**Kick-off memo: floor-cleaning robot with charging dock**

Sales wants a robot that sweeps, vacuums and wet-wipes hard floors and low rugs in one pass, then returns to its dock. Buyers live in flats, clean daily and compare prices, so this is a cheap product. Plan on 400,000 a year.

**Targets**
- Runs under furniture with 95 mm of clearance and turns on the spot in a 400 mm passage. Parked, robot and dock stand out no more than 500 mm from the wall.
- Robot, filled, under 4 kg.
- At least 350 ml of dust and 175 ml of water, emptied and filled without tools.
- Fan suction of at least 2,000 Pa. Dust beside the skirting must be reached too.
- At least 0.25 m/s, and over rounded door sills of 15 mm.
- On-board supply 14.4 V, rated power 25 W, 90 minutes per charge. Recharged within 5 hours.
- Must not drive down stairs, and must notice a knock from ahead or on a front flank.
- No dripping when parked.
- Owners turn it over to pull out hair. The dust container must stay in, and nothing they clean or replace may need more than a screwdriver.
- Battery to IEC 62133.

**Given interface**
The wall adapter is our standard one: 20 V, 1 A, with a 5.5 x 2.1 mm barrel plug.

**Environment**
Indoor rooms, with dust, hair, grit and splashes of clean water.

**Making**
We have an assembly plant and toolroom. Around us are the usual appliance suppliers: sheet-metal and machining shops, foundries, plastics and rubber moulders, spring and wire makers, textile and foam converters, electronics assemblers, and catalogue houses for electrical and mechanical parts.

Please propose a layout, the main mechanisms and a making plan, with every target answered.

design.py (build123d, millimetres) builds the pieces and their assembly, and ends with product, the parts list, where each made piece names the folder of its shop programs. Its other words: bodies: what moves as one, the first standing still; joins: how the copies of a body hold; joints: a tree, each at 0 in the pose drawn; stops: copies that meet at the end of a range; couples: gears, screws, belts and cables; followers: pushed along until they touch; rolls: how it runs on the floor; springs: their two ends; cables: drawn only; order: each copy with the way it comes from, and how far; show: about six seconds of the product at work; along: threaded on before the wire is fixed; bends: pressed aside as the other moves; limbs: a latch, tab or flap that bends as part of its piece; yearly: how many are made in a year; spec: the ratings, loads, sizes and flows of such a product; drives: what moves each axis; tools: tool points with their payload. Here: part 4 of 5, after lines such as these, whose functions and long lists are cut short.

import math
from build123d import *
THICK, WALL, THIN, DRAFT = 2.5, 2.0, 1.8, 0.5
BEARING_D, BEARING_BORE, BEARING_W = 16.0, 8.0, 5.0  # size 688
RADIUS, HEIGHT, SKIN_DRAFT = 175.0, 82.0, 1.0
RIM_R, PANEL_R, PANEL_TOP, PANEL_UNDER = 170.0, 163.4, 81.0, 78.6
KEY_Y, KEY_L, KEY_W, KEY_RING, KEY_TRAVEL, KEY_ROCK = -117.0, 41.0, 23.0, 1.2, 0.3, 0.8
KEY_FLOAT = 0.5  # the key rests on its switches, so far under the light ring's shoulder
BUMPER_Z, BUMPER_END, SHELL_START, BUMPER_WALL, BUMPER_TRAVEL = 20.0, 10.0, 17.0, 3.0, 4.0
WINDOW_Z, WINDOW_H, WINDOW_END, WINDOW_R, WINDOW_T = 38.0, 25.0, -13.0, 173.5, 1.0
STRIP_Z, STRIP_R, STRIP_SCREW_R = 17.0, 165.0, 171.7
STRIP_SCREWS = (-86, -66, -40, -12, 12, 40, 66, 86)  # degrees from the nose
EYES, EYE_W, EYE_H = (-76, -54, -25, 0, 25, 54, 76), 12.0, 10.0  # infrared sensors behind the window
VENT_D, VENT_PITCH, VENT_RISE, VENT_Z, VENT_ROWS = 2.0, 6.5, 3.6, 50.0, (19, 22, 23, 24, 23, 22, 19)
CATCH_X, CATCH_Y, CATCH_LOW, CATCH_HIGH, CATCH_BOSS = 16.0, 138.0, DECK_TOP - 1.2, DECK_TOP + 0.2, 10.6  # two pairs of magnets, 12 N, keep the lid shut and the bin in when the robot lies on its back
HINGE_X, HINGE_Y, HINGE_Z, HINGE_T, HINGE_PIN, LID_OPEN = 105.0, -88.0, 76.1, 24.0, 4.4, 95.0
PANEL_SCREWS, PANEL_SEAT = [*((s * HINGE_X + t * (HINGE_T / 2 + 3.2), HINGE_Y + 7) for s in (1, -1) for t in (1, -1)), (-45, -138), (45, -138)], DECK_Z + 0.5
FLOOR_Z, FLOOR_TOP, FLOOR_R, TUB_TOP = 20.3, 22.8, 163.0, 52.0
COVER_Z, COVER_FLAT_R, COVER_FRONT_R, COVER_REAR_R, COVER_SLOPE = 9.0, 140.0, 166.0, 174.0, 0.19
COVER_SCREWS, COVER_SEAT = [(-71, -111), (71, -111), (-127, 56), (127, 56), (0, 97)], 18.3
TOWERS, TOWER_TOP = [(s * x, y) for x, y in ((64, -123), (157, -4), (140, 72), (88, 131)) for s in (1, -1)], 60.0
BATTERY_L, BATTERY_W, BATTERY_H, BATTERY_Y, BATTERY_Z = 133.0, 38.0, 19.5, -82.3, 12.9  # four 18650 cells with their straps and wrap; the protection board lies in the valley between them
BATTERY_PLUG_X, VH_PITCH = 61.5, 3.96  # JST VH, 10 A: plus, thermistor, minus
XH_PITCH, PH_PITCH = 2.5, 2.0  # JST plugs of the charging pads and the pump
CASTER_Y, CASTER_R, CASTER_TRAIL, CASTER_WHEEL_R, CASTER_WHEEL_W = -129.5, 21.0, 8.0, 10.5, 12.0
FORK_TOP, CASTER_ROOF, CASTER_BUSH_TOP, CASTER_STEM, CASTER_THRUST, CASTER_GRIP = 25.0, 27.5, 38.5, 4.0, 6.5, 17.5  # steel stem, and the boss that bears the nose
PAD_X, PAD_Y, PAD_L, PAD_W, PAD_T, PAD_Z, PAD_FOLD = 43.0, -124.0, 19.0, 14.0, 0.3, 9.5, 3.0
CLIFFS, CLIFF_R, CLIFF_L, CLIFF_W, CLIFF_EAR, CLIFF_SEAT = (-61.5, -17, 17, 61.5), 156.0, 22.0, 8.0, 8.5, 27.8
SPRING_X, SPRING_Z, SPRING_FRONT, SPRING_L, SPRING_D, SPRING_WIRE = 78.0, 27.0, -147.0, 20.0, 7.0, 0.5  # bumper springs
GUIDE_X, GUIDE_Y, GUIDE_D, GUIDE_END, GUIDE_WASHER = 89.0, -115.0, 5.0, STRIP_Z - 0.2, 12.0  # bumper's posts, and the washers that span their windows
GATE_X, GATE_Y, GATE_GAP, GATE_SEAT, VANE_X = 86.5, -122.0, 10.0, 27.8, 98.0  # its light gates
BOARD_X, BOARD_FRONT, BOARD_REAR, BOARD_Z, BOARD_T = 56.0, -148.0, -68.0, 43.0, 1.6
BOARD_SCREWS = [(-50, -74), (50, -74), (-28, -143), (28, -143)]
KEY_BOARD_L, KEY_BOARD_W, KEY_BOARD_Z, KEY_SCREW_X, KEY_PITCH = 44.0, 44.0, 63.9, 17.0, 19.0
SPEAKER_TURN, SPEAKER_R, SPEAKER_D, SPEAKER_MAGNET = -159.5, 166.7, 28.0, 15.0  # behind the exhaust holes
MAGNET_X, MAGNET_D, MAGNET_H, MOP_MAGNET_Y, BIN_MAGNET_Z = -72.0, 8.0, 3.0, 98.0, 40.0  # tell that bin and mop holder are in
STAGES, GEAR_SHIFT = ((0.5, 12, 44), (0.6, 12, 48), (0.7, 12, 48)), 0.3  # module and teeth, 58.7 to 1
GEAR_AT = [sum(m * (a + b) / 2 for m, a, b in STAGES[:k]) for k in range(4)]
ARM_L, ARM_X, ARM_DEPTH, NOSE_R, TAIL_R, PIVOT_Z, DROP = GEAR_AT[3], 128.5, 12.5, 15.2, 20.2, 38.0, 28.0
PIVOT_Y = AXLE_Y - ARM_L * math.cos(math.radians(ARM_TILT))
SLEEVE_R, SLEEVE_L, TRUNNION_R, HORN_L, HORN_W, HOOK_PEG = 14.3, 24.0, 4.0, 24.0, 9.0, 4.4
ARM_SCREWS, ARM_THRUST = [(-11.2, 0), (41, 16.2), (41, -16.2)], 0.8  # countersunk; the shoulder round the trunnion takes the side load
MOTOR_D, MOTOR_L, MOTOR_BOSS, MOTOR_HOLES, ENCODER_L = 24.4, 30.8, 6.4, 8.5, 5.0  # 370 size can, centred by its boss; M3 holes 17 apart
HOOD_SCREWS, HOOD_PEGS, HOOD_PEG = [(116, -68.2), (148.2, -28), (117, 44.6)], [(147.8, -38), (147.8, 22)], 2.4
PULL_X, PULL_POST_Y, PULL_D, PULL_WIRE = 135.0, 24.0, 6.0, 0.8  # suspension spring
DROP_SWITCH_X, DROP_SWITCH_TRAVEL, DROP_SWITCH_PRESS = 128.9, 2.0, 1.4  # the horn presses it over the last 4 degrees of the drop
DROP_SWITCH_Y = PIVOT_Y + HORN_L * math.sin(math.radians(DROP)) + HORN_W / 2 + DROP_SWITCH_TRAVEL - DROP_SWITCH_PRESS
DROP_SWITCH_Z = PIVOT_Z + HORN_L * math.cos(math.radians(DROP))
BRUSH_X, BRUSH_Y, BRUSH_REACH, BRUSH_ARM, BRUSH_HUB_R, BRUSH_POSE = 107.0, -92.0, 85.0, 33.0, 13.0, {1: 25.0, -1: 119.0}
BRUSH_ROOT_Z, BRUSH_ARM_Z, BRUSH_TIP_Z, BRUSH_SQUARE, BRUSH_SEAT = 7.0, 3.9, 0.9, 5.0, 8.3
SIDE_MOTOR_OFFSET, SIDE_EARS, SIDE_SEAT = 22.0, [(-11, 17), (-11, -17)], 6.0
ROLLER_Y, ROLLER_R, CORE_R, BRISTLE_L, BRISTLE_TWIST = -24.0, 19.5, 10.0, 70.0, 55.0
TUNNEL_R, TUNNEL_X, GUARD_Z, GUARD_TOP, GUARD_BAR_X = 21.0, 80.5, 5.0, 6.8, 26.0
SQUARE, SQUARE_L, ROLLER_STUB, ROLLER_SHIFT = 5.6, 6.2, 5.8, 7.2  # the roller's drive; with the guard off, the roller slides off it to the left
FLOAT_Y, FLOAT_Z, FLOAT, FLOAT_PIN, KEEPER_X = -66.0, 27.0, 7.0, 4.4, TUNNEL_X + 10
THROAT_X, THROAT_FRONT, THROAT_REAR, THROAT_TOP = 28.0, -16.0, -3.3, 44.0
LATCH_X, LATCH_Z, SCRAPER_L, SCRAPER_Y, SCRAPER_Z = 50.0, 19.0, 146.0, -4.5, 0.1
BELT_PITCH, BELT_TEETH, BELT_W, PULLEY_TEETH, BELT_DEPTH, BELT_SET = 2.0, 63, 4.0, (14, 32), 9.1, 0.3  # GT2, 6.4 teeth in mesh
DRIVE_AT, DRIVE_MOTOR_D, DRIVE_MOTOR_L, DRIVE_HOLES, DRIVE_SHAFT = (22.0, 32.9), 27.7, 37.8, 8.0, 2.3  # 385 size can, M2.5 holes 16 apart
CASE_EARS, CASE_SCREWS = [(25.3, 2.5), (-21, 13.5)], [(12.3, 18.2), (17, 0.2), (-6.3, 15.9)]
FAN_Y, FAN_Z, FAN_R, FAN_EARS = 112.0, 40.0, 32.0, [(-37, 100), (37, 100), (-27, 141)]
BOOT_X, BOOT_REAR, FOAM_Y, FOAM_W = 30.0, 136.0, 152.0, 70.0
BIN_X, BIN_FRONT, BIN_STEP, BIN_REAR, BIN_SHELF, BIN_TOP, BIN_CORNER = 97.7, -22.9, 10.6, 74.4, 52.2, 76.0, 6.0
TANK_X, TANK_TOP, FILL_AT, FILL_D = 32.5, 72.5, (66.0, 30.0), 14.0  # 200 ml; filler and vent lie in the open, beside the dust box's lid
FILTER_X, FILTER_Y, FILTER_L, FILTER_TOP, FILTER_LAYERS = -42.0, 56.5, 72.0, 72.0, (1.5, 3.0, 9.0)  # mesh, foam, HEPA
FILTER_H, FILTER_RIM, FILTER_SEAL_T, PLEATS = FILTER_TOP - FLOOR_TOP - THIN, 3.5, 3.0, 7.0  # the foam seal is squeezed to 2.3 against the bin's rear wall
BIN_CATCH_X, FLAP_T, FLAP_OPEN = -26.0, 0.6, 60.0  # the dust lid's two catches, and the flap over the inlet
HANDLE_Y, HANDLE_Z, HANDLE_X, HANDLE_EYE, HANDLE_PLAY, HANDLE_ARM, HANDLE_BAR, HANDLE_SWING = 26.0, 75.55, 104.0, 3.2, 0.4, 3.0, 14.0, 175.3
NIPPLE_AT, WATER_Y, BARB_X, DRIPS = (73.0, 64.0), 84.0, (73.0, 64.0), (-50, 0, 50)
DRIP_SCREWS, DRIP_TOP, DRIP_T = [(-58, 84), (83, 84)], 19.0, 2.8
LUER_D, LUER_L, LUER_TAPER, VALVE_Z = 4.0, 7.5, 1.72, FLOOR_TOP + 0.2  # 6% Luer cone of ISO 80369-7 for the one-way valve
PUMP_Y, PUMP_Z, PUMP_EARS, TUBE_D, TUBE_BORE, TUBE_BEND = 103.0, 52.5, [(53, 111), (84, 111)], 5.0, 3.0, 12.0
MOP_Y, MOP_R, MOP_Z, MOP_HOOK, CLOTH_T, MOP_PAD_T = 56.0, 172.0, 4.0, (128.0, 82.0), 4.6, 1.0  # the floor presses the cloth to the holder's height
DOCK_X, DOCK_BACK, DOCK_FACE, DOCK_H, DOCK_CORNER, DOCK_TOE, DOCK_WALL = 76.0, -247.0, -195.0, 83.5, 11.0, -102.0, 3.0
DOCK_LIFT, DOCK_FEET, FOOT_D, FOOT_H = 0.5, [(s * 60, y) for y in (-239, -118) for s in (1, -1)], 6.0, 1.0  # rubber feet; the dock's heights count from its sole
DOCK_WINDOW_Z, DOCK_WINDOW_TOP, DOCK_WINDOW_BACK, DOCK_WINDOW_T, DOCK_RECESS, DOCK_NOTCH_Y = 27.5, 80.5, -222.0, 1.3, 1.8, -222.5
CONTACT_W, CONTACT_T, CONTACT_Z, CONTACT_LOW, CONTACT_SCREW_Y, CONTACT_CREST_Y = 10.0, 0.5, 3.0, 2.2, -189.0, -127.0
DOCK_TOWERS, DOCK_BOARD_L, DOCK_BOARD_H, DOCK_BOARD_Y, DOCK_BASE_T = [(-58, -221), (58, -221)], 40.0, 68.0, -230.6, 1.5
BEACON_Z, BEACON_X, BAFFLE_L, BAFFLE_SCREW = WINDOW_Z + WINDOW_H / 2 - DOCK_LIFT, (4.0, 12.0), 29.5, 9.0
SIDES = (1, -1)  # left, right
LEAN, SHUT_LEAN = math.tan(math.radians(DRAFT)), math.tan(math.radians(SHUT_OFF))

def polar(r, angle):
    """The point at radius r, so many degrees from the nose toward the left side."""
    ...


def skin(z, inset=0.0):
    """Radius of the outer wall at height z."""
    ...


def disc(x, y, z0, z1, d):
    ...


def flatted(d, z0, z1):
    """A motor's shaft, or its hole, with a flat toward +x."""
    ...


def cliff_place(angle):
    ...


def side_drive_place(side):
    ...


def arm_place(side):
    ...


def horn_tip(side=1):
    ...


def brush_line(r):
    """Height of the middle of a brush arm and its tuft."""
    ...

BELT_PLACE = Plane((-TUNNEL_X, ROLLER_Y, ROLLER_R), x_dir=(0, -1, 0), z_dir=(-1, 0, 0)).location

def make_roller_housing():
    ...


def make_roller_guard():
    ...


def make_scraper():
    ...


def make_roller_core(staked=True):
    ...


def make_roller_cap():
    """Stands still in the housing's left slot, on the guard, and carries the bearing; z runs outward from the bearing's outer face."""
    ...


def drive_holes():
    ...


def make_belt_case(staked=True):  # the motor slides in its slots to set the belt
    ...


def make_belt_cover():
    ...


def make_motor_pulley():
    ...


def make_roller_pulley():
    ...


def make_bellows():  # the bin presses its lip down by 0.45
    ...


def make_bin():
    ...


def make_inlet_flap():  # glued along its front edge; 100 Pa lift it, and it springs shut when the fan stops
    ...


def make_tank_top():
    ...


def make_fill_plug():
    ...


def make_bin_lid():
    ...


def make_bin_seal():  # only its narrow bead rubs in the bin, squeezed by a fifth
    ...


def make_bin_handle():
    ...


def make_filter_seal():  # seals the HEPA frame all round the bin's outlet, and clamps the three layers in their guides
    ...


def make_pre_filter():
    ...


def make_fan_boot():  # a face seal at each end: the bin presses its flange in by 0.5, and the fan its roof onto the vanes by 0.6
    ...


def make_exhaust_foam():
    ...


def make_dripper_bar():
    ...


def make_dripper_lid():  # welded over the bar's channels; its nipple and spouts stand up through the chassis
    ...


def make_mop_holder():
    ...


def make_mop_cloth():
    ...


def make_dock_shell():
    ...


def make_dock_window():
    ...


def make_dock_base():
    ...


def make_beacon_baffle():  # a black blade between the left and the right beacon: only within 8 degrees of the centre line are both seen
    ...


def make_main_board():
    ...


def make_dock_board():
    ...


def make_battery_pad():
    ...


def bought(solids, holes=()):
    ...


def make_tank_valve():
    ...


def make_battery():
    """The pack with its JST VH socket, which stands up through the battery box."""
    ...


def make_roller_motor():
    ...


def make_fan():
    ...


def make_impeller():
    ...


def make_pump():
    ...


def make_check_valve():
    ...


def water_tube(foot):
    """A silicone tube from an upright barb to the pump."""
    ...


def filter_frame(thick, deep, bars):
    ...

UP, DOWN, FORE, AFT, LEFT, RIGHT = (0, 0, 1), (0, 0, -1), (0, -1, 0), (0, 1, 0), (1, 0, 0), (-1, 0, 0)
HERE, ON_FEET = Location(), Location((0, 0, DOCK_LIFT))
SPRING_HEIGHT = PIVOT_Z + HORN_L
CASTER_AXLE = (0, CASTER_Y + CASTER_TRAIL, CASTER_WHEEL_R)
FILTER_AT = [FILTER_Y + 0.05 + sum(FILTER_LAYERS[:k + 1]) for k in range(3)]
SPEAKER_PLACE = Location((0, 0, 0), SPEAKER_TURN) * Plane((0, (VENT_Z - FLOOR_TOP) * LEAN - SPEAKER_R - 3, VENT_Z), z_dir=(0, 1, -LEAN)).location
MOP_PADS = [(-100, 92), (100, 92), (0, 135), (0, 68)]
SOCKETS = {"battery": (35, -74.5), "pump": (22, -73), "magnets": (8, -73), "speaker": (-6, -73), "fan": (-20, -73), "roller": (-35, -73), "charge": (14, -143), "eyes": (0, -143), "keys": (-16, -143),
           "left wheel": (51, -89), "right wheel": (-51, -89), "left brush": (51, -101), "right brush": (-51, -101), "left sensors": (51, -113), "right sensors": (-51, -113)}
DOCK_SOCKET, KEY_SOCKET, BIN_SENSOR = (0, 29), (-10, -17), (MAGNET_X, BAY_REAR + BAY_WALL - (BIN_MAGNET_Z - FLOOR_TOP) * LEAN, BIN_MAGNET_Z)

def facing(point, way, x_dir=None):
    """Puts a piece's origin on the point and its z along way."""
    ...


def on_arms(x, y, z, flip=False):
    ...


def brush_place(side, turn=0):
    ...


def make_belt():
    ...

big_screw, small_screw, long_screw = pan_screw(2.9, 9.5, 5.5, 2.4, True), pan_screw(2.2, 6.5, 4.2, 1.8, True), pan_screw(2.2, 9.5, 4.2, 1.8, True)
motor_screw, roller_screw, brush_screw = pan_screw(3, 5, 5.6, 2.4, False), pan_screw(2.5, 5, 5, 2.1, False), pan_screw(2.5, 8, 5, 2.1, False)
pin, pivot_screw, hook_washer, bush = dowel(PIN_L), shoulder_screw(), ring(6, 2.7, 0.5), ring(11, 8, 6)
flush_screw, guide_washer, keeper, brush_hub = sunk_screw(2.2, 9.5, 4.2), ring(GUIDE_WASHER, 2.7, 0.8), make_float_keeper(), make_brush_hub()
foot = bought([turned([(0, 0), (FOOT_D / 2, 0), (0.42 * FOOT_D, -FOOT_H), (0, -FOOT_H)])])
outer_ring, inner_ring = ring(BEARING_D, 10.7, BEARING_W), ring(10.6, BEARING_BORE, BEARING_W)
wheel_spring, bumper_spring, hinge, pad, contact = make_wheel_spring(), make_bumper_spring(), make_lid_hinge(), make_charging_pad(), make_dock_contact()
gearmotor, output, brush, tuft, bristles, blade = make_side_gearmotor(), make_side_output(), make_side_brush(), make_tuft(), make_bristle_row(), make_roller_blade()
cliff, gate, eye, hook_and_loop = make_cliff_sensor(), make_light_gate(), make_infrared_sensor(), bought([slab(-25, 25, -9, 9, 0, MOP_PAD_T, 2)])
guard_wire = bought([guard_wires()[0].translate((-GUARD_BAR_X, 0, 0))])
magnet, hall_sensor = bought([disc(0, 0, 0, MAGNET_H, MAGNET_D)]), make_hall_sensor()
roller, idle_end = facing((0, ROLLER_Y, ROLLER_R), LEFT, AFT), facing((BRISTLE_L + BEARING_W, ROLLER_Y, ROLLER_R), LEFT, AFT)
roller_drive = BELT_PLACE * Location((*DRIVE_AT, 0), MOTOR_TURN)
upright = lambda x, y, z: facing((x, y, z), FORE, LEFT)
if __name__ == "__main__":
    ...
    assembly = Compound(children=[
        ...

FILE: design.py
        *[Location((s * BRUSH_X, BRUSH_Y, FLOOR_TOP), BRUSH_POSE[s]) * output for s in SIDES],  # Side gearmotor shaft
        *[brush_place(s) * brush_hub for s in SIDES],  # Brush hub
        *[brush_place(s) * brush for s in SIDES],  # Side brush
        *[brush_place(s, 120 * k) * tuft for s in SIDES for k in range(3)],  # Tuft
        HERE * make_roller_housing(),  # Roller housing-1
        *[Location((s * KEEPER_X, FLOAT_Y, FLOOR_Z), 90 - 90 * s) * keeper for s in SIDES],  # Float keeper
        HERE * make_roller_guard(),  # Roller guard-1
        *[Location((s * GUARD_BAR_X, 0, 0)) * guard_wire for s in SIDES],  # Guard wire
        upright(0, SCRAPER_Y + 1, SCRAPER_Z) * make_scraper(),  # Scraper-1
        HERE * make_bellows(),  # Bellows-1
        Location((0, ROLLER_Y, ROLLER_R)) * make_roller_core(),  # Roller core-1
        *[roller * Location((0, 0, 0), 120 * k) * bristles for k in range(3)],  # Bristle row
        *[roller * Location((0, 0, 0), 120 * k + 60) * blade for k in range(3)],  # Roller blade
        idle_end * make_roller_cap(),  # Roller cap-1
        *[place * outer_ring for place in (idle_end * Location((0, 0, -BEARING_W)), BELT_PLACE * Location((0, 0, 1 - BEARING_W)))],  # Bearing outer ring
        *[place * inner_ring for place in (idle_end * Location((0, 0, -BEARING_W)), BELT_PLACE * Location((0, 0, 1 - BEARING_W)))],  # Bearing inner ring
        BELT_PLACE * make_belt_case(),  # Belt case-1
        BELT_PLACE * Location((0, 0, BELT_DEPTH)) * make_belt_cover(),  # Belt cover-1
        BELT_PLACE * make_roller_pulley(),  # Roller pulley-1
        roller_drive * make_motor_pulley(),  # Motor pulley-1
        BELT_PLACE * make_belt(),  # Belt-1
        roller_drive * make_roller_motor(),  # Roller motor-1
        roller_drive * bought([disc(0, 0, 2.1 - DRIVE_MOTOR_L, WALL + 0.5, DRIVE_SHAFT), flatted(DRIVE_SHAFT, WALL + 0.5, BELT_DEPTH - 0.4)]),  # Roller motor rotor-1
        HERE * make_bin(),  # Bin-1
        HERE * make_tank_top(),  # Tank top-1
        Location((*FILL_AT, TANK_TOP + THIN)) * make_fill_plug(),  # Fill plug-1
        Location((*NIPPLE_AT, FLOOR_TOP)) * make_tank_valve(),  # Tank valve-1
        HERE * make_bin_lid(),  # Bin lid-1
        Location((0, 0, FILTER_TOP)) * make_bin_seal(),  # Bin seal-1
        HERE * make_bin_handle(),  # Bin handle-1
        upright(FILTER_X, FILTER_AT[0], FLOOR_TOP + THIN) * filter_frame(FILTER_LAYERS[0], FILTER_LAYERS[0], 3),  # Mesh screen-1
        upright(FILTER_X, FILTER_AT[1], FLOOR_TOP + THIN) * make_pre_filter(),  # Pre-filter-1
        upright(FILTER_X, FILTER_AT[2], FLOOR_TOP + THIN) * filter_frame(FILTER_LAYERS[2], PLEATS, 14),  # HEPA filter-1
        upright(FILTER_X, FILTER_AT[2] + FILTER_SEAL_T, FLOOR_TOP + THIN) * make_filter_seal(),  # Filter seal-1
        HERE * make_inlet_flap(),  # Inlet flap-1
        HERE * make_fan_boot(),  # Fan boot-1
        Location((0, FAN_Y, FAN_Z)) * make_fan(),  # Fan-1
        Location((0, FAN_Y, FAN_Z)) * make_impeller(),  # Fan impeller-1
        upright(0, FOAM_Y + 10, FLOOR_TOP) * make_exhaust_foam(),  # Exhaust foam-1
        HERE * make_dripper_bar(),  # Dripper bar-1
        HERE * make_dripper_lid(),  # Dripper lid-1
        Location((sum(BARB_X) / 2, PUMP_Y, PUMP_Z)) * make_pump(),  # Pump-1
        Location((BARB_X[1], WATER_Y, VALVE_Z)) * make_check_valve(),  # Check valve-1
        Location((BARB_X[0], 0, 0)) * water_tube(VALVE_Z),  # Suction tube-1
        Location((BARB_X[1], 0, 0)) * water_tube(VALVE_Z + 12),  # Delivery tube-1
        HERE * make_mop_holder(),  # Mop holder-1
        *[Location((x, y, MOP_Z - MOP_PAD_T)) * hook_and_loop for x, y in MOP_PADS],  # Hook-and-loop pad
        HERE * make_mop_cloth(),  # Mop cloth-1
        Location((0, BATTERY_Y, BATTERY_Z)) * make_battery(),  # Battery-1
        Location((0, BATTERY_Y, COVER_Z + THICK)) * make_battery_pad(),  # Battery pad-1
        Location((0, 0, BOARD_Z)) * make_main_board(),  # Main board-1
        *[Location((s * PAD_X, PAD_Y, PAD_Z), 90) * pad for s in SIDES],  # Charging pad
        SPEAKER_PLACE * bought([disc(0, 0, 0, 3, SPEAKER_D), disc(0, 0, 3, 6, SPEAKER_MAGNET)], [disc(0, 0, 0, 1.5, SPEAKER_D - 4)]),  # Speaker-1
        facing((MAGNET_X, BIN_REAR - THIN - (BIN_TOP - BIN_MAGNET_Z) * LEAN, BIN_MAGNET_Z), (0, -1, LEAN)) * magnet,  # Magnet-1
        Location((MAGNET_X + 6, MOP_MAGNET_Y, MOP_Z + THIN)) * magnet,  # Magnet-2
        Location((CATCH_X, CATCH_Y, CATCH_HIGH)) * magnet,  # Magnet-3
        Location((CATCH_X, CATCH_Y, CATCH_LOW - MAGNET_H)) * magnet,  # Magnet-4
        Location((-CATCH_X, CATCH_Y, CATCH_HIGH)) * magnet,  # Magnet-5
        Location((-CATCH_X, CATCH_Y, CATCH_LOW - MAGNET_H)) * magnet,  # Magnet-6
        facing(BIN_SENSOR, (0, 1, LEAN), LEFT) * hall_sensor,  # Hall sensor-1
        facing((MAGNET_X + 6, MOP_MAGNET_Y, FLOOR_Z), DOWN, LEFT) * hall_sensor,  # Hall sensor-2
        ON_FEET * make_dock_shell(),  # Dock shell-1
        ON_FEET * facing((0, DOCK_FACE - DOCK_RECESS, 0), AFT, RIGHT) * make_dock_window(),  # Dock window-1
        ON_FEET * make_dock_base(),  # Dock base-1
        *[Location((s * PAD_X, 0, DOCK_LIFT)) * contact for s in SIDES],  # Dock contact
        ON_FEET * facing((0, DOCK_BOARD_Y, DOCK_BASE_T), AFT, RIGHT) * make_dock_board(),  # Dock board-1
        ON_FEET * facing((0, DOCK_BOARD_Y + BOARD_T, BEACON_Z), AFT, RIGHT) * make_beacon_baffle(),  # Beacon baffle-1
        *[Location((x, y, FOOT_H)) * foot for x, y in DOCK_FEET],  # Dock foot
        *[facing((x, y, TOWER_TOP - WALL), DOWN) * big_screw for x, y in TOWERS],  # Shell screw
        *[facing((x, y, COVER_SEAT), DOWN) * big_screw for x, y in COVER_SCREWS],  # Cover screw
        *[facing((s * x, y, FLOOR_Z), DOWN) * big_screw for s in SIDES for x, y in HOOD_SCREWS],  # Hood screw
        *[facing((x, y, BOARD_Z + BOARD_T), UP) * big_screw for x, y in BOARD_SCREWS],  # Board screw
        *[facing((x, y, FAN_Z + 2), UP) * big_screw for x, y in FAN_EARS],  # Fan screw
        *[facing((x, y, PUMP_Z), UP) * big_screw for x, y in PUMP_EARS],  # Pump screw
        *[side_drive_place(s) * Location((x, y, SIDE_SEAT + 2)) * small_screw for s in SIDES for x, y in SIDE_EARS],  # Gearmotor screw
        *[place * big_screw for place in on_arms(ARM_L, 0, -16, True)],  # Hub screw
        *[ON_FEET * facing((x, y, DOCK_H - 12 - WALL), DOWN) * big_screw for x, y in DOCK_TOWERS],  # Dock screw
        *[ON_FEET * facing((s * PAD_X, CONTACT_SCREW_Y, 1.9), DOWN) * small_screw for s in SIDES],  # Contact screw
        *[facing((x, y, PANEL_SEAT), DOWN) * small_screw for x, y in PANEL_SCREWS],  # Panel screw
        *[facing((s * KEY_SCREW_X, KEY_Y, KEY_BOARD_Z), DOWN) * small_screw for s in SIDES],  # Key board screw
        *[facing((*polar(STRIP_SCREW_R, a), STRIP_Z + 1.8), DOWN) * small_screw for a in STRIP_SCREWS],  # Strip screw
        *[cliff_place(a) * Location((0, CLIFF_EAR, CLIFF_SEAT + 1.5)) * small_screw for a in CLIFFS],  # Cliff screw
        *[facing((s * GATE_X, GATE_Y, GATE_SEAT + 1.5), UP) * small_screw for s in SIDES],  # Gate screw
        *[facing((s * GUIDE_X, GUIDE_Y, GUIDE_END), DOWN) * guide_washer for s in SIDES],  # Guide washer
        *[facing((s * GUIDE_X, GUIDE_Y, GUIDE_END - 0.8), DOWN) * small_screw for s in SIDES],  # Guide screw
        *[facing((s * KEEPER_X, FLOAT_Y, FLOOR_Z - WALL), DOWN) * small_screw for s in SIDES],  # Keeper screw
        *[ON_FEET * facing((0, DOCK_BOARD_Y, BEACON_Z + s * BAFFLE_SCREW), FORE) * small_screw for s in SIDES],  # Baffle screw
        *[facing((x, y, DRIP_TOP - DRIP_T), DOWN) * long_screw for x, y in DRIP_SCREWS],  # Dripper screw
        *[facing((s * (HANDLE_X + HANDLE_ARM + 2 * HANDLE_PLAY), HANDLE_Y, HANDLE_Z), (s, 0, 0)) * pivot_screw for s in SIDES],  # Handle screw
        *[place * flush_screw for x, y in ARM_SCREWS for place in on_arms(x, y, ARM_DEPTH + WALL - 0.1)],  # Gear cover screw
        *[place * motor_screw for s in SIDES for place in on_arms(0, s * MOTOR_HOLES, WALL)],  # Wheel motor screw
        *[arm_place(s) * Location((*horn_tip(s), 9.8)) * hook_washer for s in SIDES],  # Hook washer
        *[Location((s * PULL_X, PULL_POST_Y, SPRING_HEIGHT + 3.3)) * hook_washer for s in SIDES],  # Hook washer
        *[arm_place(s) * Location((*horn_tip(s), 10.3)) * small_screw for s in SIDES],  # Hook screw
        *[Location((s * PULL_X, PULL_POST_Y, SPRING_HEIGHT + 3.8)) * small_screw for s in SIDES],  # Hook screw
        *[facing((s * BRUSH_X, BRUSH_Y, BRUSH_SEAT - 2), DOWN) * brush_screw for s in SIDES],  # Brush screw
        *[BELT_PLACE * Location((x, y, WALL)) * roller_screw for x, y in drive_holes()],  # Roller motor screw
        *[BELT_PLACE * Location((x, y, WALL)) * small_screw for x, y in CASE_EARS],  # Belt case screw
        *[BELT_PLACE * Location((x, y, BELT_DEPTH + 1.5)) * small_screw for x, y in CASE_SCREWS],  # Belt cover screw
    ])


# ---- The product
def made(name, material, finish, **more):
    return {name: {"folder": name.lower().replace(" ", "_").replace("-", "_"), "material": material, "finish": finish, **more}}


def buy(name, what, finish=None, grams=None, **more):
    return {name: {"bought": what, **({"finish": finish} if finish else {}), **({"grams": grams} if grams else {}), **more}}


def tapped(d, pitch, spots, z0, z1):
    return [{"male": False, "d": d, "pitch": pitch, "from": [x, y, z0], "to": [x, y, z1]} for x, y in spots]


def copies(name, *numbers):
    """Copies 1 to n of a piece, or the ones that are numbered."""
    return [f"{name}-{k}" for k in (range(1, numbers[0] + 1) if len(numbers) == 1 else numbers)]


def put(names, way=None, travel=30, **more):
    return {"put": [names] if isinstance(names, str) else names, **({"from": list(way), "travel": travel} if way else {}), **more}


def hinge_joint(name, on, at, axis, moves=None, **more):
    return {"name": name, "type": "hinge", "on": on, "moves": moves or name, "at": list(at), "axis": list(axis), **more}


def slide_joint(name, on, at, axis, span, **more):
    return {"name": name, "type": "slide", "on": on, "moves": name, "at": list(at), "axis": list(axis), "range": span, **more}


def cable(d, colours, points, first, last, start="chassis", end="chassis"):
    """One sheathed cable, or two wires side by side if two colours are given."""
    points, colours = [Vector(p) for p in points], colours.split()
    ways = [Vector(w).normalized() for w in (first, *((c - b).normalized() + (b - a).normalized() for a, b, c in zip(points, points[1:], points[2:])), last)]
    bodies, apart = [start, *["chassis" if start != end else start] * (len(points) - 2), end], Vector(0.6, 0.6, 0.5)
    beside = [(apart - w * apart.dot(w)).normalized() * (len(colours) - 1) * d / 2 for w in ways]
    return [{"d": d, "finish": f"{colour} plastic", "through": [[b, [round(v, 2) for v in p + shift * s], [round(v, 3) for v in w]] for b, p, w, shift in zip(bodies, points, ways, beside)]}
            for colour, s in zip(colours, SIDES)]


def lead(d, colours, points, first, socket, start="chassis", side=1, pin=0):
    """A lead that ends in its plug on the main board, pin mm beside the plug's middle."""
    points, first = [(side * x, y, z) for x, y, z in points], (side * first[0], *first[1:])
    return cable(d, colours, [*points, (SOCKETS[socket][0] + pin, SOCKETS[socket][1], BOARD_Z + BOARD_T)], first, DOWN, start)


WHITE, GREY, BLACK, SMOKE = "#f2f2f0 plastic", "#c4c4c2 plastic", "black plastic", "clear"
WHEEL_MOTOR, ROLLER_MOTOR = "DC motor 370, 14.4 V 3 W 5500 rpm, D shaft, with Hall encoder", "DC motor 385, 14.4 V 7 W 3200 rpm, D shaft"
SIDE_MOTOR, BLOWER = "gear motor 14.4 V 1 W, 50 to 1, 150 rpm", "brushless fan motor 14.4 V 14 W in its volute, 2200 Pa, with driver"
HANDS = list(zip((1, 2), SIDES, ("left", "right")))


def wheel_module(k, side, hand):
    out, inward, case = (side, 0, 0), (-side, 0, 0), f"{hand.capitalize()} gear case-1"
    return {"group": f"{hand} wheel module", "steps": [
        put(case), put(f"Axle bush-{k}", inward, 10), put(copies("Gear pin", k, k + 2), out, 16), put([f"Wheel motor-{k}", f"Wheel motor rotor-{k}"], inward, 35),
        put(copies("Wheel motor screw", k, k + 2), out, 16), put(f"Motor pinion-{k}", out, 14), put(f"Axle gear-{k}", out, 30), put(f"First gear-{k}", out, 16), put(f"Second gear-{k}", out, 16),
        put(f"Gear cover-{k}", out, 10), put(copies("Gear cover screw", k, k + 2, k + 4), out, 10),
        {"group": f"{hand} wheel", "steps": [put(f"Wheel hub-{k}"), put(f"Tyre-{k}", inward, 20)]}, put(f"@{hand} wheel", inward, 20), put(f"Hub screw-{k}", inward, 15)]}


def brush_group(k, hand):
    spokes = [(*polar(1, BRUSH_POSE[SIDES[k - 1]] + 90 + 120 * n), (BRUSH_TIP_Z - brush_line(BRUSH_ARM)) / (BRUSH_REACH - BRUSH_ARM)) for n in range(3)]
    return {"group": f"{hand} brush", "steps": [put(f"Side brush-{k}"), put(f"Brush hub-{k}", DOWN, 12), *(put(f"Tuft-{3 * k - 2 + n}", way, 10) for n, way in enumerate(spokes))]}


DOCK = ["Dock shell-1", "Dock window-1", "Dock base-1", "Dock board-1", "Beacon baffle-1", *copies("Baffle screw", 2), *copies("Dock foot", len(DOCK_FEET)), *copies("Dock contact", 2), *copies("Dock screw", 2), *copies("Contact screw", 2)]
gear_spot = lambda side, k: tuple((arm_place(side) * Location((GEAR_AT[k], 0, 0))).position)

product = {
    "name": "Robot vacuum and mop with charging dock",
    "yearly": 400000,

    "pieces": {
        **{k: v for name in ("Chassis", "Bottom cover", "Upper shell", "Front panel", "Lid", "Lid hinge", "Bumper", "Bumper strip", "Left gear case", "Right gear case", "Wheel hub",
                             "Left hood", "Right hood", "Dripper bar", "Dripper lid", "Dock shell", "Dock base", "Brush hub") for k, v in made(name, "ABS", WHITE).items()},
        **{k: v for name in ("Roller housing", "Roller guard", "Belt cover", "Bin handle") for k, v in made(name, "ABS", GREY).items()}, **made("Belt case", "ABS", GREY, set=True),
        **{k: v for name in ("Bin", "Tank top", "Bin lid", "Mop holder") for k, v in made(name, "ABS", SMOKE).items()},  # the clear grade, MABS
        **{k: v for name in ("Gear cover", "Motor pinion", "Second gear", "Motor pulley", "Roller pulley", "Float keeper") for k, v in made(name, "acetal (POM)", "white plastic").items()},
        **{k: v for name in ("First gear", "Axle gear") for k, v in made(name, "PA6", "#e8e0c8 plastic").items()},
        **made("Key", "PC", "#b4b4b6 plastic"), **made("Light ring", "PC", "#8e8e92 plastic"), **made("Infrared window", "PC", "#0c0c0e plastic"), **made("Dock window", "PC", "#0c0c0e plastic"),
        **made("Bumper band", "rubber EPDM", "#e6e6e2 rubber"), **made("Tyre", "TPE", "black rubber"), **made("Side brush", "TPE", WHITE),
        **made("Caster fork", "acetal (POM)", GREY), **made("Caster wheel", "PA6", BLACK), **made("Roller cap", "acetal (POM)", BLACK), **made("Roller core", "ABS", "#e2501e plastic", set=True),
        **made("Scraper", "rubber EPDM", "black rubber"), **made("Bellows", "TPE", "black rubber"), **made("Fan boot", "rubber EPDM", "black rubber"), **made("Bin seal", "silicone", "black rubber"),
        **made("Inlet flap", "rubber EPDM", "black rubber"), **made("Filter seal", "foam", "#202020 foam"), **made("Beacon baffle", "ABS", BLACK), **buy("Dock foot", "FOOT 6x1"),
        **made("Fill plug", "silicone", "#d8d8d4 rubber"), **buy("Tank valve", "silicone cross-slit valve for an 8 mm hole, self-closing", "#d8d8d4 rubber", material="silicone"),
        **made("Pre-filter", "foam", "#efe6dc foam"), **made("Exhaust foam", "foam", "#303030 foam"), **made("Battery pad", "foam", "#202020 foam"), **made("Mop cloth", "fabric", "#bdbab2 fabric"),
        **made("Wheel spring", "stainless steel 304", "stainless steel"), **made("Bumper spring", "stainless steel 304", "stainless steel"),
        **made("Charging pad", "brass C260", "nickel", set=True), **made("Dock contact", "phosphor bronze", "nickel", flexible=True),
        **{k: v for name in ("Main board", "Key board", "Dock board") for k, v in made(name, "FR4", "green").items()},
        **buy("Wheel motor", WHEEL_MOTOR, "zinc steel", 56, threads=tapped(3, 0.5, [(0, s * MOTOR_HOLES) for s in SIDES], 0, -4)), **buy("Wheel motor rotor", WHEEL_MOTOR, "steel"),
        **buy("Roller motor", ROLLER_MOTOR, "zinc steel", 78, threads=tapped(2.5, 0.45, [(0, s * DRIVE_HOLES) for s in SIDES], 0, -4)), **buy("Roller motor rotor", ROLLER_MOTOR, "steel"),
        **buy("Side gearmotor", SIDE_MOTOR, "#d8d2bc plastic", 52), **buy("Side gearmotor shaft", SIDE_MOTOR, "white plastic", 3, threads=tapped(2.5, 0.45, [(0, 0)], BRUSH_SEAT - FLOOR_TOP, BRUSH_SEAT - FLOOR_TOP + 7.5)),
        **buy("Fan", BLOWER, BLACK, 105), **buy("Fan impeller", BLOWER, "dark grey plastic", 25), **buy("Pump", "diaphragm water pump 3.3 V 0.5 W", "white plastic", 28),
        **buy("Check valve", "one-way valve, opens at 5 kPa, Luer socket to 3 mm barb", "white plastic", 1), **buy("Suction tube", "silicone tube 3 x 5, 43 long", "clear", material="silicone"),
        **buy("Delivery tube", "silicone tube 3 x 5, 31 long", "clear", material="silicone"),
        **buy("Battery", "lithium-ion battery pack 14.4 V 2900 mAh, four 18650 cells, with protection board and thermistor", "#2a62b8 plastic", 200), **buy("Speaker", "speaker 28 mm 8 ohm 1 W", BLACK, 7),
        **buy("Cliff sensor", "infrared cliff sensor 3.3 V", "#101012 plastic", 3), **buy("Infrared sensor", "infrared proximity and beacon sensor 3.3 V, I2C", BLACK, 1), **buy("Light gate", "slotted light barrier 3.3 V, 10 mm gap", BLACK, 1),
        **buy("Magnet", "neodymium disc magnet 8 x 3", "nickel", 1.1), **buy("Hall sensor", "Hall switch 3.3 V on its carrier", "green plastic", 0.3),
        **buy("Drop switch", "microswitch 30 V 0.1 A, 2 mm travel", BLACK, 0.6), **buy("Drop switch plunger", "microswitch 30 V 0.1 A, 2 mm travel", "red plastic", 0.1),
        **buy("Key switch", "tactile switch 6 x 6 x 5, 24 V 50 mA", BLACK, 0.2), **buy("Key switch plunger", "tactile switch 6 x 6 x 5, 24 V 50 mA", BLACK, 0.1),
        **buy("Tuft", "nylon bristle tuft", "#e8e6e0 plastic", material="PA6", flexible=True), **buy("Bristle row", "nylon bristle strip", BLACK, 3, material="bristles"),
        **buy("Roller blade", "rubber blade strip", "#e2501e rubber", material="rubber"), **buy("Belt", f"toothed belt GT2, {BELT_TEETH * BELT_PITCH:.0f} x {BELT_W:.0f}", "black rubber", material="rubber"),
        **buy("Guard wire", "stainless spring wire 0.8 x 46", "stainless steel", material="stainless steel 304"), **buy("Mesh screen", "nylon mesh screen in frame", "light grey plastic", 2), **buy("HEPA filter", "pleated HEPA filter 72 x 48 x 9", "white plastic", 7),
        **buy("Hook-and-loop pad", "hook-and-loop fastener 50 x 18", "white fabric", material="fabric"), **buy("Axle bush", "sintered bronze bush 8 x 11 x 6", "bronze", material="sintered bronze"),
        **buy("Bearing outer ring", "BEARING 688"), **buy("Bearing inner ring", "BEARING 688"), **buy("Gear pin", "ISO2338 2x16"),
        **buy("Caster pin", "clevis pin 2 x 19 with head and groove", "stainless steel", material="stainless steel 304"), **buy("Caster clip", "DIN6799 1.5"),
        **buy("Caster stem", "clevis pin 4 x 18 with head and groove", "stainless steel", material="stainless steel 304"), **buy("Caster ring", "ORING 2.5x1"),
        **buy("Guide washer", "fender washer M2.5, 2.7 x 12 x 0.8", "zinc steel", material="steel DC01"), **buy("Hook washer", "ISO7089 M2.5"), **buy("Wheel motor screw", "ISO7045 M3x5"), **buy("Roller motor screw", "ISO7045 M2.5x5"), **buy("Brush screw", "ISO7045 M2.5x8"),  # these three with a locking patch
        **{f"{name} screw": {"bought": "TAPPING 2.9x9.5"} for name in ("Shell", "Cover", "Hood", "Board", "Fan", "Pump", "Hub", "Dock")},
        **{f"{name} screw": {"bought": "TAPPING 2.2x6.5"} for name in ("Gearmotor", "Contact", "Panel", "Key board", "Strip", "Cliff", "Gate", "Belt case", "Hook", "Belt cover", "Guide", "Keeper", "Baffle")},
        **buy("Gear cover screw", "countersunk tapping screw ISO 7050, 2.2 x 9.5", "zinc steel", material="cold-heading steel C10C", threads=[{"male": True, "d": 2.2, "pitch": -0.8, "from": [0, 0, -1], "to": [0, 0, -9.5]}]),
        **buy("Dripper screw", "TAPPING 2.2x9.5"),
        **buy("Handle screw", "shoulder tapping screw 2.2 x 4.6, shoulder 3 x 3.8", "zinc steel", material="cold-heading steel C10C",
              threads=[{"male": True, "d": 2.2, "pitch": -0.8, "from": [0, 0, -HANDLE_ARM - 2 * HANDLE_PLAY], "to": [0, 0, -HANDLE_ARM - 2 * HANDLE_PLAY - 4.6]}]),
    },
    "bodies": {
        "chassis": ["Chassis-1"],
        "lid": ["Lid-1", *copies("Lid hinge", 2), *copies("Magnet", 3, 5)],
        "key": ["Key-1", *copies("Key switch plunger", 2)],
        "bumper": ["Bumper-1", "Infrared window-1", "Bumper band-1", "Bumper strip-1", *copies("Strip screw", len(STRIP_SCREWS)), *copies("Infrared sensor", len(EYES))],
        **{name: parts for k, side, hand in HANDS for name, parts in {
            f"{hand} arm": [f"{hand.capitalize()} gear case-1", f"Gear cover-{k}", f"Wheel motor-{k}", f"Axle bush-{k}", f"Hook washer-{k}", f"Hook screw-{k}", *copies("Gear pin", k, k + 2),
                            *copies("Wheel motor screw", k, k + 2), *copies("Gear cover screw", k, k + 2, k + 4)],
            f"{hand} wheel": [f"Axle gear-{k}", f"Wheel hub-{k}", f"Tyre-{k}", f"Hub screw-{k}"], f"{hand} second gear": [f"Second gear-{k}"], f"{hand} first gear": [f"First gear-{k}"],
            f"{hand} rotor": [f"Wheel motor rotor-{k}", f"Motor pinion-{k}"], f"{hand} plunger": [f"Drop switch plunger-{k}"],
            f"{hand} brush": [f"Side gearmotor shaft-{k}", f"Brush hub-{k}", f"Side brush-{k}", f"Brush screw-{k}", *copies("Tuft", 3 * k - 2, 3 * k - 1, 3 * k)]}.items()},
        "caster": ["Caster fork-1", "Caster pin-1", "Caster clip-1", "Caster stem-1", "Caster ring-1"],
        "caster wheel": ["Caster wheel-1"],
        "float": ["Roller housing-1", "Roller guard-1", *copies("Guard wire", 2), "Scraper-1", "Roller cap-1", "Bearing inner ring-1", "Bearing outer ring-2", "Belt case-1", "Belt cover-1", "Belt-1", "Roller motor-1",
                  *copies("Roller motor screw", 2), *copies("Belt case screw", 2), *copies("Belt cover screw", 3)],
        "roller": ["Roller core-1", "Roller pulley-1", "Bearing outer ring-1", "Bearing inner ring-2", *copies("Bristle row", 3), *copies("Roller blade", 3)],
        "roller rotor": ["Roller motor rotor-1", "Motor pulley-1"],
        "fan": ["Fan impeller-1"],
        "bin": ["Bin-1", "Tank top-1", "Fill plug-1", "Tank valve-1", "Bin lid-1", "Bin seal-1", "Mesh screen-1", "Pre-filter-1", "HEPA filter-1", "Filter seal-1", "Inlet flap-1", "Magnet-1", *copies("Handle screw", 2)],
        "handle": ["Bin handle-1"],
        "dock": DOCK,
    },
    "joins": [
        *([f"Lid hinge-{k}", "Lid-1", "weld"] for k in (1, 2)), *([f"Key switch-{k}", "Key board-1", "solder"] for k in (1, 2)),
        ["Infrared window-1", "Bumper-1", "glue"], ["Bumper band-1", "Bumper-1", "glue"], *([name, "Bumper-1", "glue"] for name in copies("Infrared sensor", len(EYES))),
        *(join for k, side, hand in HANDS for case in [f"{hand.capitalize()} gear case-1"] for join in (
            [f"Axle bush-{k}", case, "press"], [f"Motor pinion-{k}", f"Wheel motor rotor-{k}", "press"],
            [f"Tyre-{k}", f"Wheel hub-{k}", "overmould"], [f"Drop switch-{k}", f"{hand.capitalize()} hood-1", "glue"], [f"Charging pad-{k}", "Chassis-1", "stake"],
            [f"Side brush-{k}", f"Brush hub-{k}", "overmould"], *([tuft, f"Side brush-{k}", "overmould"] for tuft in copies("Tuft", 3 * k - 2, 3 * k - 1, 3 * k)))),
        ["Dripper lid-1", "Dripper bar-1", "weld"], ["Roller guard-1", "Roller housing-1", "snap"], *([name, "Roller guard-1", "overmould"] for name in copies("Guard wire", 2)), ["Scraper-1", "Roller guard-1", "glue"],
        ["Bellows-1", "Chassis-1", "glue"],  # on a primer for TPE
        *([name, "Roller core-1", "glue"] for name in (*copies("Bristle row", 3), *copies("Roller blade", 3))),
        ["Bearing outer ring-1", "Roller core-1", "stake"], ["Bearing inner ring-1", "Roller cap-1", "press"], ["Bearing outer ring-2", "Belt case-1", "stake"], ["Bearing inner ring-2", "Roller pulley-1", "press"],
        ["Motor pulley-1", "Roller motor rotor-1", "press"], ["Caster stem-1", "Caster fork-1", "press"], *([name, "Lid-1", "glue"] for name in copies("Magnet", 3, 5)), *([name, "Upper shell-1", "glue"] for name in copies("Magnet", 4, 6)),
        ["Bin lid-1", "Bin-1", "snap"], ["Inlet flap-1", "Bin-1", "glue"], ["Filter seal-1", "HEPA filter-1", "glue"], *([name, "Dock base-1", "glue"] for name in copies("Dock foot", len(DOCK_FEET))),
        ["Tank top-1", "Bin-1", "weld"], ["Fill plug-1", "Tank top-1", "press"], ["Tank valve-1", "Bin-1", "press"], ["Bin seal-1", "Bin lid-1", "press"], ["Bin seal-1", "Bin-1", "press"],
        ["Exhaust foam-1", "Chassis-1", "glue"], ["Speaker-1", "Chassis-1", "glue"], ["Battery pad-1", "Bottom cover-1", "glue"],
        ["Check valve-1", "Dripper lid-1", "press"], ["Suction tube-1", "Dripper lid-1", "press"], ["Suction tube-1", "Pump-1", "press"], ["Delivery tube-1", "Check valve-1", "press"], ["Delivery tube-1", "Pump-1", "press"],
        ["Mop holder-1", "Bottom cover-1", "snap"], *(join for name in copies("Hook-and-loop pad", len(MOP_PADS)) for join in ([name, "Mop holder-1", "glue"], [name, "Mop cloth-1", "sew"])),
        # The Hall sensors answer to these magnets, from 6 and 10 mm away.
        ["Magnet-1", "Bin-1", "glue"], ["Magnet-2", "Mop holder-1", "glue"], *([name, "Chassis-1", "glue"] for name in copies("Hall sensor", 2)), ["Dock window-1", "Dock shell-1", "glue"],
    ],
    "joints": [
        *(joint for k, side, hand in HANDS for joint in (
            hinge_joint(f"{hand} arm", "chassis", gear_spot(side, 0), RIGHT, range=[0, DROP], lifted=True),
            hinge_joint(f"{hand} wheel", f"{hand} arm", gear_spot(side, 3), LEFT), hinge_joint(f"{hand} second gear", f"{hand} arm", gear_spot(side, 2), LEFT),
            hinge_joint(f"{hand} first gear", f"{hand} arm", gear_spot(side, 1), LEFT), hinge_joint(f"{hand} rotor", f"{hand} arm", gear_spot(side, 0), LEFT),
            slide_joint(f"{hand} plunger", "chassis", (side * DROP_SWITCH_X, DROP_SWITCH_Y, DROP_SWITCH_Z), AFT, [0, DROP_SWITCH_TRAVEL]),
            hinge_joint(f"{hand} brush", "chassis", (side * BRUSH_X, BRUSH_Y, BRUSH_SEAT), (0, 0, -side)))),
        hinge_joint("caster", "chassis", (0, CASTER_Y, CASTER_ROOF), UP), hinge_joint("caster wheel", "caster", CASTER_AXLE, LEFT),
        hinge_joint("float", "chassis", (0, FLOAT_Y, FLOAT_Z), LEFT, range=[0, FLOAT]), hinge_joint("roller", "float", (0, ROLLER_Y, ROLLER_R), LEFT),
        hinge_joint("roller rotor", "float", (-TUNNEL_X, ROLLER_Y - DRIVE_AT[0], ROLLER_R + DRIVE_AT[1]), LEFT), hinge_joint("fan", "chassis", (0, FAN_Y, FAN_Z), UP),
        slide_joint("bumper", "chassis", (0, -RADIUS, WINDOW_Z), AFT, [0, BUMPER_TRAVEL]),
        slide_joint("key", "chassis", (0, KEY_Y, PANEL_TOP), DOWN, [-KEY_FLOAT, KEY_TRAVEL], holds_by=["Key switch plunger-1", "Key switch-1"]),
        hinge_joint("lid", "chassis", (0, HINGE_Y, HINGE_Z), LEFT, range=[0, LID_OPEN], holds_by="hand"),
        slide_joint("bin", "chassis", (0, HANDLE_Y, BIN_TOP), UP, [0, 60], comes_out=True, holds_by="hand", after={"lid": LID_OPEN}),
        hinge_joint("handle", "bin", (0, HANDLE_Y, HANDLE_Z), RIGHT, range=[0, HANDLE_SWING], after={"lid": LID_OPEN}),
        slide_joint("dock", "chassis", (0, DOCK_FACE, DOCK_BASE_T), FORE, [0, 150], loose=True),
    ],
    "stops": [
        *({"joint": f"{hand} arm", "at": at, "between": [f"{hand.capitalize()} gear case-1", f"{hand.capitalize()} hood-1"]} for k, side, hand in HANDS for at in (0, DROP)),
        *({"joint": "bumper", "at": at, "between": ["Bumper strip-1", "Chassis-1"]} for at in (0, BUMPER_TRAVEL)),
        {"joint": "float", "at": 0, "between": ["Roller housing-1", "Bottom cover-1"]}, {"joint": "float", "at": FLOAT, "between": ["Roller housing-1", "Chassis-1"]},
        {"joint": "key", "at": -KEY_FLOAT, "between": ["Key-1", "Light ring-1"]}, {"joint": "key", "at": KEY_TRAVEL, "between": ["Key switch plunger-1", "Key switch-1"]},
        {"joint": "lid", "at": 0, "between": ["Lid-1", "Upper shell-1"]}, {"joint": "lid", "at": LID_OPEN, "between": ["Lid hinge-1", "Front panel-1"]},
        {"joint": "handle", "at": 0, "between": ["Bin handle-1", "Upper shell-1"]}, {"joint": "handle", "at": HANDLE_SWING, "between": ["Bin handle-1", "Bin lid-1"]},
        {"joint": "bin", "at": 0, "between": ["Bin-1", "Chassis-1"]},
    ],
    "couples": [
        *(couple for k, side, hand in HANDS for couple in (
            {"follows": f"{hand} second gear", "drive": f"{hand} wheel", "ratio": -STAGES[2][2] / STAGES[2][1], "between": [f"Second gear-{k}", f"Axle gear-{k}"]},
            {"follows": f"{hand} first gear", "drive": f"{hand} second gear", "ratio": -STAGES[1][2] / STAGES[1][1], "between": [f"First gear-{k}", f"Second gear-{k}"]},
            {"follows": f"{hand} rotor", "drive": f"{hand} first gear", "ratio": -STAGES[0][2] / STAGES[0][1], "between": [f"Motor pinion-{k}", f"First gear-{k}"]})),
        {"follows": "roller rotor", "drive": "roller", "between": ["Motor pulley-1", "Roller pulley-1"], "belt": "Belt-1"},
    ],
    "followers": [{"joint": f"{hand} plunger", "between": [f"Drop switch plunger-{k}", f"{hand.capitalize()} gear case-1"], "toward": -1} for k, side, hand in HANDS],
    "springs": [spring for k, side, hand in HANDS for spring in (
        {"copy": f"Wheel spring-{k}", "from": [f"{hand} arm", [side * PULL_X, PIVOT_Y + HOOK_PEG / 2, SPRING_HEIGHT]], "to": ["chassis", [side * PULL_X, PULL_POST_Y - HOOK_PEG / 2, SPRING_HEIGHT]]},
        {"copy": f"Bumper spring-{k}", "from": ["bumper", [side * SPRING_X, SPRING_FRONT, SPRING_Z]], "to": ["chassis", [side * SPRING_X, SPRING_FRONT + SPRING_L, SPRING_Z]]})],
    "limbs": [{"name": "flap", "of": "Inlet flap-1", "box": [[-THROAT_X - 3, THROAT_FRONT - 0.5, BIN_SHELF], [THROAT_X + 3, THROAT_REAR + 3, BIN_SHELF + 4]],
               "at": [0, THROAT_FRONT - 0.5, BIN_SHELF + THIN + FLAP_T / 2], "axis": list(LEFT), "range": [0, FLAP_OPEN]}],
    "bends": [["Bellows-1", "Roller housing-1"], *([tuft, "Dock shell-1"] for tuft in copies("Tuft", 6))],
    "rolls": {"along": list(FORE), "wheels": [*([f"{hand} wheel", f"Tyre-{k}"] for k, side, hand in HANDS), ["caster wheel", "Caster wheel-1"]]},
    "tools": [{"on": "Bin-1", "at": [0, HANDLE_Y, BIN_SHELF], "payload_kg": 0.3}],  # 200 ml of water and a bin of dust
    "drives": [
        *(drive for k, side, hand in HANDS for drive in (
            {"joint": f"{hand} wheel", "by": [f"Wheel motor-{k}", f"Wheel motor rotor-{k}"], "rated": 0.18, "peak": 0.63, "speed": 560},
            {"joint": f"{hand} brush", "by": [f"Side gearmotor-{k}", f"Side gearmotor shaft-{k}"], "rated": 0.03, "peak": 0.12, "speed": 900})),
        {"joint": "roller", "by": ["Roller motor-1", "Roller motor rotor-1"], "rated": 0.035, "peak": 0.15, "speed": 8400},
        {"joint": "fan", "by": ["Fan-1", "Fan impeller-1"], "rated": 0.005, "peak": 0.012, "speed": 108000},
    ],
    # Supply. The 20 V 1 A wall adapter is left out: the cables end at the dock's socket. It feeds the dock board, its two contacts, the pads,
    #   and on the main board the 3.3 V step-down, which so starts with a flat pack, and a charger that works by itself (0.74 A, 16.8 V, trickle start, thermistor).
    #   Battery, 14.4 V, 2.9 Ah, 10 A plug, 4 A slow fuse, then a main switch that the start key closes and the controller holds; switched off, the board takes under 0.05 mA. Behind it:
    #   two H-bridges (wheel motors, limited to 1 A each), low-side switches with resettable fuses (roller 0.75 A, 2 A peak; side brushes 0.2 A, 0.3 A peak) and the fan (1 A, own driver and fuse).
    #   3.3 V, 1 A step-down: controller, gyroscope, Wi-Fi, encoders, cliff, bumper and infrared sensors, keys, pump (0.15 A) and speaker.
    #   Each wheel's plug takes motor, encoder and drop switch; a dropped wheel or the key makes the controller cut all drives, and a long press or the watchdog opens the main switch.
    #   The seven infrared sensors give their distances on one bus; the three at the nose each have a wire of their own for the dock's beacons.
    #   The leads of battery, keys and bumper lie in loops over the main board, so that they are plugged in
    #   with the pack lowered 50 mm, and with top or bumper held 90 mm off. Leads to sensors and keys have up to seven cores and are drawn as two
    "cables": [wire for wires in (
        *(lead(d, colour, [(BATTERY_PLUG_X, BATTERY_Y - pin, BATTERY_Z + BATTERY_H + 9.4), (61.5, BATTERY_Y - pin, 57), (52, -86 - pin / 2, 66), (38, -96 - pin / 2, 65), (24, -95 - pin / 2, 60 + pin / 2),
                           (18 + pin / 2, -86, 61), (25 + pin / 2, -77.5 - pin / 2, 66.5), (34 + pin, -74.5, 62)], UP, "battery", pin=pin)
          for d, colour, pin in ((1.6, "red", -VH_PITCH), (1, "white", 0), (1.6, "black", VH_PITCH))),
        *(wires for k, side, hand in HANDS for wires in (
            lead(1.4, "red" if side > 0 else "black", [(PAD_X + 8, PAD_Y, PAD_Z + 2.4), (PAD_X + 6, PAD_Y - 1, 24), (PAD_X, -138, 35.5), (33, -151, 38), (17, -153, 47), (side * 14, -147, 55)], UP, "charge", side=side, pin=-side * XH_PITCH / 2),
            lead(2.6, "black", [(95, PIVOT_Y - 11, 39), (95, -67, 42), (86, -73, 52), (66, -84, 60), (53, -88.5, 56)], FORE, f"{hand} wheel", f"{hand} arm", side),
            lead(1, "blue white", [(DROP_SWITCH_X - 2.9, DROP_SWITCH_Y + 4, 65), (117, -34, 62), (113, -56, 59), (107, -69, 57), (92, -72, 56), (66, -90, 62), (53, -92, 57)], RIGHT, f"{hand} wheel", side=side),
            lead(1.2, "red black", [(BRUSH_X - SIDE_MOTOR_OFFSET, BRUSH_Y, FLOOR_TOP + 33), (78, -96, 63), (60, -100, 60), (52, -101, 54)], UP, f"{hand} brush", side=side),
            lead(1, "yellow black", [(*polar(CLIFF_R, CLIFFS[3]), CLIFF_SEAT + 1.5), (132, -83, 40), (110, -108, 43), (76, -112, 50), (56, -112, 56)], UP, f"{hand} sensors", side=side),
            lead(1, "yellow black", [(*polar(CLIFF_R, CLIFFS[2]), CLIFF_SEAT + 1.5), (51, -148, 37), (60, -141, 42), (57, -130, 55), (52, -117, 56)], UP, f"{hand} sensors", side=side),
            lead(1, "green black", [(VANE_X, GATE_Y, SPRING_Z + 7.5), (94, -119, 45), (76, -116, 54), (56, -114, 59)], UP, f"{hand} sensors", side=side),
            cable(1.4, "red" if side > 0 else "black", [(side * PAD_X, CONTACT_SCREW_Y - 13, DOCK_LIFT + CONTACT_Z + CONTACT_T), (side * 39, -202.5, 15), (side * 20, -203, 28), (side * 4, -214, 31),
                                                        (side, DOCK_BOARD_Y + BOARD_T, DOCK_LIFT + DOCK_BASE_T + DOCK_SOCKET[1])], UP, FORE, "dock", "dock"))),
        lead(1.4, "red black", [(DRIVE_MOTOR_L - TUNNEL_X, ROLLER_Y - DRIVE_AT[0], 61), (-35, -50, 61), (-33, -63, 60), (-35, -72, 55)], LEFT, "roller", "float"),
        lead(2.8, "black", [(-18, FAN_Y, 63), (-60, 102, 63), (-94, 88, 64), (-103, 68, 64), (-103, 10, 64), (-103, -40, 64), (-95, -63, 61), (-70, -68, 63), (-32, -67, 64), (-21, -72, 56)], RIGHT, "fan"),
        lead(1, "red black", [(*polar(SPEAKER_R - 3.3, SPEAKER_TURN), VENT_Z), (-62, 128, 54), (-97, 94, 58), (-103, 70, 60), (-103, 10, 60), (-103, -40, 60), (-96, -65, 57), (-70, -72, 60), (-20, -65, 60), (-7, -71, 56)], (*polar(-1, SPEAKER_TURN), 0), "speaker"),
        lead(1, "white black", [tuple(Vector(BIN_SENSOR) + Vector(-4, 1, 0)), (-84, 84, 43), (-100, 82, 50), (-103, 68, 56), (-103, 10, 56), (-103, -40, 56), (-100, -66, 53), (-80, -77, 62), (-60, -77, 65), (-6, -66, 63), (7, -72, 56)], AFT, "magnets"),
        cable(1, "white black", [(MAGNET_X, MOP_MAGNET_Y, FLOOR_Z - 0.8), (MAGNET_X - 4.5, MOP_MAGNET_Y, FLOOR_TOP + 2), (MAGNET_X + 1, MOP_MAGNET_Y - 8, 37), tuple(Vector(BIN_SENSOR) + Vector(4, 1, 0))], RIGHT, FORE),
        lead(1.2, "black red", [(sum(BARB_X) / 2, PUMP_Y + 36, PUMP_Z), (66, 147, 58), (64, 137, 66), (82, 102, 66), (99, 85, 62), (103, 66, 60), (102.5, 10, 60), (101.5, -30, 60), (88, -52, 59), (34, -61, 60), (22, -71, 56)], AFT, "pump", pin=-PH_PITCH / 2),
        lead(1.2, "white black", [(0, 1.1 - skin(56, BUMPER_WALL), 56), (2, -163, 58), (14, -154, 62), (32, -140, 62), (42, -122, 60), (34, -106, 57), (21, -113, 55), (11, -130, 57), (2, -141, 57)], AFT, "eyes", "bumper"),
        *(cable(0.8, "white black", [(*polar(skin(56, BUMPER_WALL + 1.1), a + 2), 56), *((*polar(167, turn), 56) for turn in (a + 5, (a + b) / 2, b - 5)), (*polar(skin(56, BUMPER_WALL + 1.1), b - 2), 56)],
                (*polar(-1, a - 40), 0), (*polar(1, b + 40), 0), "bumper", "bumper") for a, b in zip(EYES, EYES[1:])),
        lead(1.2, "white black", [(KEY_SOCKET[0], KEY_Y + KEY_SOCKET[1], KEY_BOARD_Z), (-11, -132, 54), (-20, -121, 52), (-29, -102, 55), (-41, -95, 59), (-46, -108, 63), (-41, -128, 63), (-29, -142, 62), (-18, -144, 57)], DOWN, "keys"),
    ) for wire in wires],
    "order": [
        put("Chassis-1"), put(copies("Charging pad", 2), DOWN, 10), put(copies("Cliff sensor", 4), UP, 20), put(copies("Cliff screw", 4), UP, 10), put("Speaker-1", UP, 20), put("Hall sensor-1", AFT, 5), put("Hall sensor-2", DOWN, 5), put("Bellows-1", UP, 15),
        put(["Side gearmotor-1", "Side gearmotor shaft-1"], UP), put(["Side gearmotor-2", "Side gearmotor shaft-2"], UP), put(copies("Gearmotor screw", 4), UP, 10),
        {"group": "drippers", "steps": [put("Dripper bar-1"), put("Dripper lid-1", UP, 8)]}, put("@drippers", DOWN, 15), put(copies("Dripper screw", len(DRIP_SCREWS)), DOWN, 12),
        put("Check valve-1", UP, 12), put(["Suction tube-1", "Delivery tube-1"], UP, 12),
        {"put": ["Pump-1"], "path": [[0, 0, 0.1], [0, 7, 0], [0, 0, 40]]}, put(copies("Pump screw", 2), UP, 12),
        {"group": "roller unit", "steps": [
            {"group": "belt drive", "steps": [put("Belt case-1"), put(["Bearing outer ring-2", "Bearing inner ring-2"], LEFT, 10), put(["Roller motor-1", "Roller motor rotor-1"], LEFT, 15), put(copies("Roller motor screw", 2), RIGHT, 15),
                                              put("Roller pulley-1", RIGHT, 25), put("Belt-1", RIGHT, 12), put("Motor pulley-1", RIGHT, 12), put("Belt cover-1", RIGHT, 10), put(copies("Belt cover screw", 3), RIGHT, 10)]},
            put("Roller housing-1"), put("@belt drive", RIGHT, 45), put(copies("Belt case screw", 2), RIGHT, 15)]},
        put("@roller unit", DOWN, 60), put(copies("Float keeper", 2), DOWN, 10), put(copies("Keeper screw", 2), DOWN, 10),
        *(step for k, side, hand in HANDS for step in (
            wheel_module(k, side, hand), put(f"@{hand} wheel module", UP, 70), put(f"{hand.capitalize()} hood-1", UP, 55), put(copies("Hood screw", 3 * k - 2, 3 * k - 1, 3 * k), DOWN, 12),
            put([f"Drop switch-{k}", f"Drop switch plunger-{k}"], UP, 10), put(f"Wheel spring-{k}", UP, 12), put(f"Hook washer-{k}", (side, 0, 0), 5), put(f"Hook screw-{k}", (side, 0, 0), 10),
            put(f"Hook washer-{k + 2}", UP, 5), put(f"Hook screw-{k + 2}", UP, 10))),
        put("Fan boot-1", UP, 55), put(["Fan-1", "Fan impeller-1"], UP, 35), put(copies("Fan screw", 3), UP, 12), put("Exhaust foam-1", UP, 25),

        put("Bumper strip-1", DOWN, 20), put(copies("Guide washer", 2), DOWN, 5), put(copies("Guide screw", 2), DOWN, 10), put(copies("Bumper spring", 2), UP, 12), put(copies("Light gate", 2), UP, 15), put(copies("Gate screw", 2), UP, 10),
        put("Main board-1", UP, 25), put(copies("Board screw", 4), UP, 12),
        {"group": "top", "steps": [
            {"group": "keys", "steps": [put("Key board-1"), *(put([f"Key switch-{k}", f"Key switch plunger-{k}"], UP, 8) for k in (1, 2))]},
            {"group": "bin", "steps": [put("Bin-1"), put("Magnet-1", FORE, 5), put("Tank valve-1", UP, 60), put("Tank top-1", UP, 12), put("Fill plug-1", UP, 12), put("Inlet flap-1", UP, 25),
                                       {"group": "filter", "steps": [put("HEPA filter-1"), put("Filter seal-1", AFT, 6)]}, put("@filter", UP, 55), put("Pre-filter-1", UP, 55), put("Mesh screen-1", UP, 55),
                                       {"group": "bin lid", "steps": [put("Bin lid-1"), put("Bin seal-1", DOWN, 8)]}, put("@bin lid", UP, 10),
                                       put("Bin handle-1", UP, 10), put("Handle screw-1", LEFT, 10), put("Handle screw-2", RIGHT, 10)]},
            {"group": "lid", "steps": [put("Lid-1"), put(copies("Lid hinge", 2), DOWN, 8), put(copies("Magnet", 3, 5), DOWN, 5)]},
            put("Upper shell-1"), put(copies("Magnet", 4, 6), DOWN, 5), put("@keys", DOWN, 15), put(copies("Key board screw", 2), DOWN, 10), put("Key-1", UP, 12), put("Light ring-1", UP, 12), put("@bin", UP, 65), put("@lid", UP, 25),
            put("Front panel-1", UP, 15), put(copies("Panel screw", len(PANEL_SCREWS)), DOWN, 10)]},
        put("@top", UP, 65), put(copies("Shell screw", len(TOWERS)), DOWN, 50),
        {"group": "bumper", "steps": [put("Bumper-1"), put("Infrared window-1", FORE, 165), put("Bumper band-1", FORE, 165),
                                      *(put(f"Infrared sensor-{k + 1}", (*polar(-1, a), 0), 15) for k, a in enumerate(EYES))]},
        put("@bumper", FORE, 190), put(copies("Strip screw", len(STRIP_SCREWS)), DOWN, 10), put("Battery-1", DOWN, 25),
        {"group": "underside", "steps": [put("Bottom cover-1"), put("Battery pad-1", UP, 8)]}, put("@underside", DOWN), put(copies("Cover screw", len(COVER_SCREWS)), DOWN, 22),
        {"group": "roller", "steps": [put("Roller core-1"), *(put(f"{name}-{k + 1}", (0, *polar(1, 90 + turn + 120 * k + BRISTLE_TWIST / 2)), 15) for name, turn in (("Bristle row", 0), ("Roller blade", 60)) for k in range(3)),
                                      put(["Bearing outer ring-1", "Bearing inner ring-1"], LEFT, 8), put("Roller cap-1", LEFT, 8)]},
        {"put": ["@roller"], "path": [[ROLLER_SHIFT, 0, 0], [0, 0, -45]]},
        {"group": "guard", "steps": [put("Roller guard-1"), put(copies("Guard wire", 2), FORE, 50), put("Scraper-1", DOWN, 8)]}, put("@guard", DOWN, 18),
        *(step for k, side, hand in HANDS for step in (brush_group(k, hand), put(f"@{hand} brush", DOWN, 15), put(f"Brush screw-{k}", DOWN, 10))),
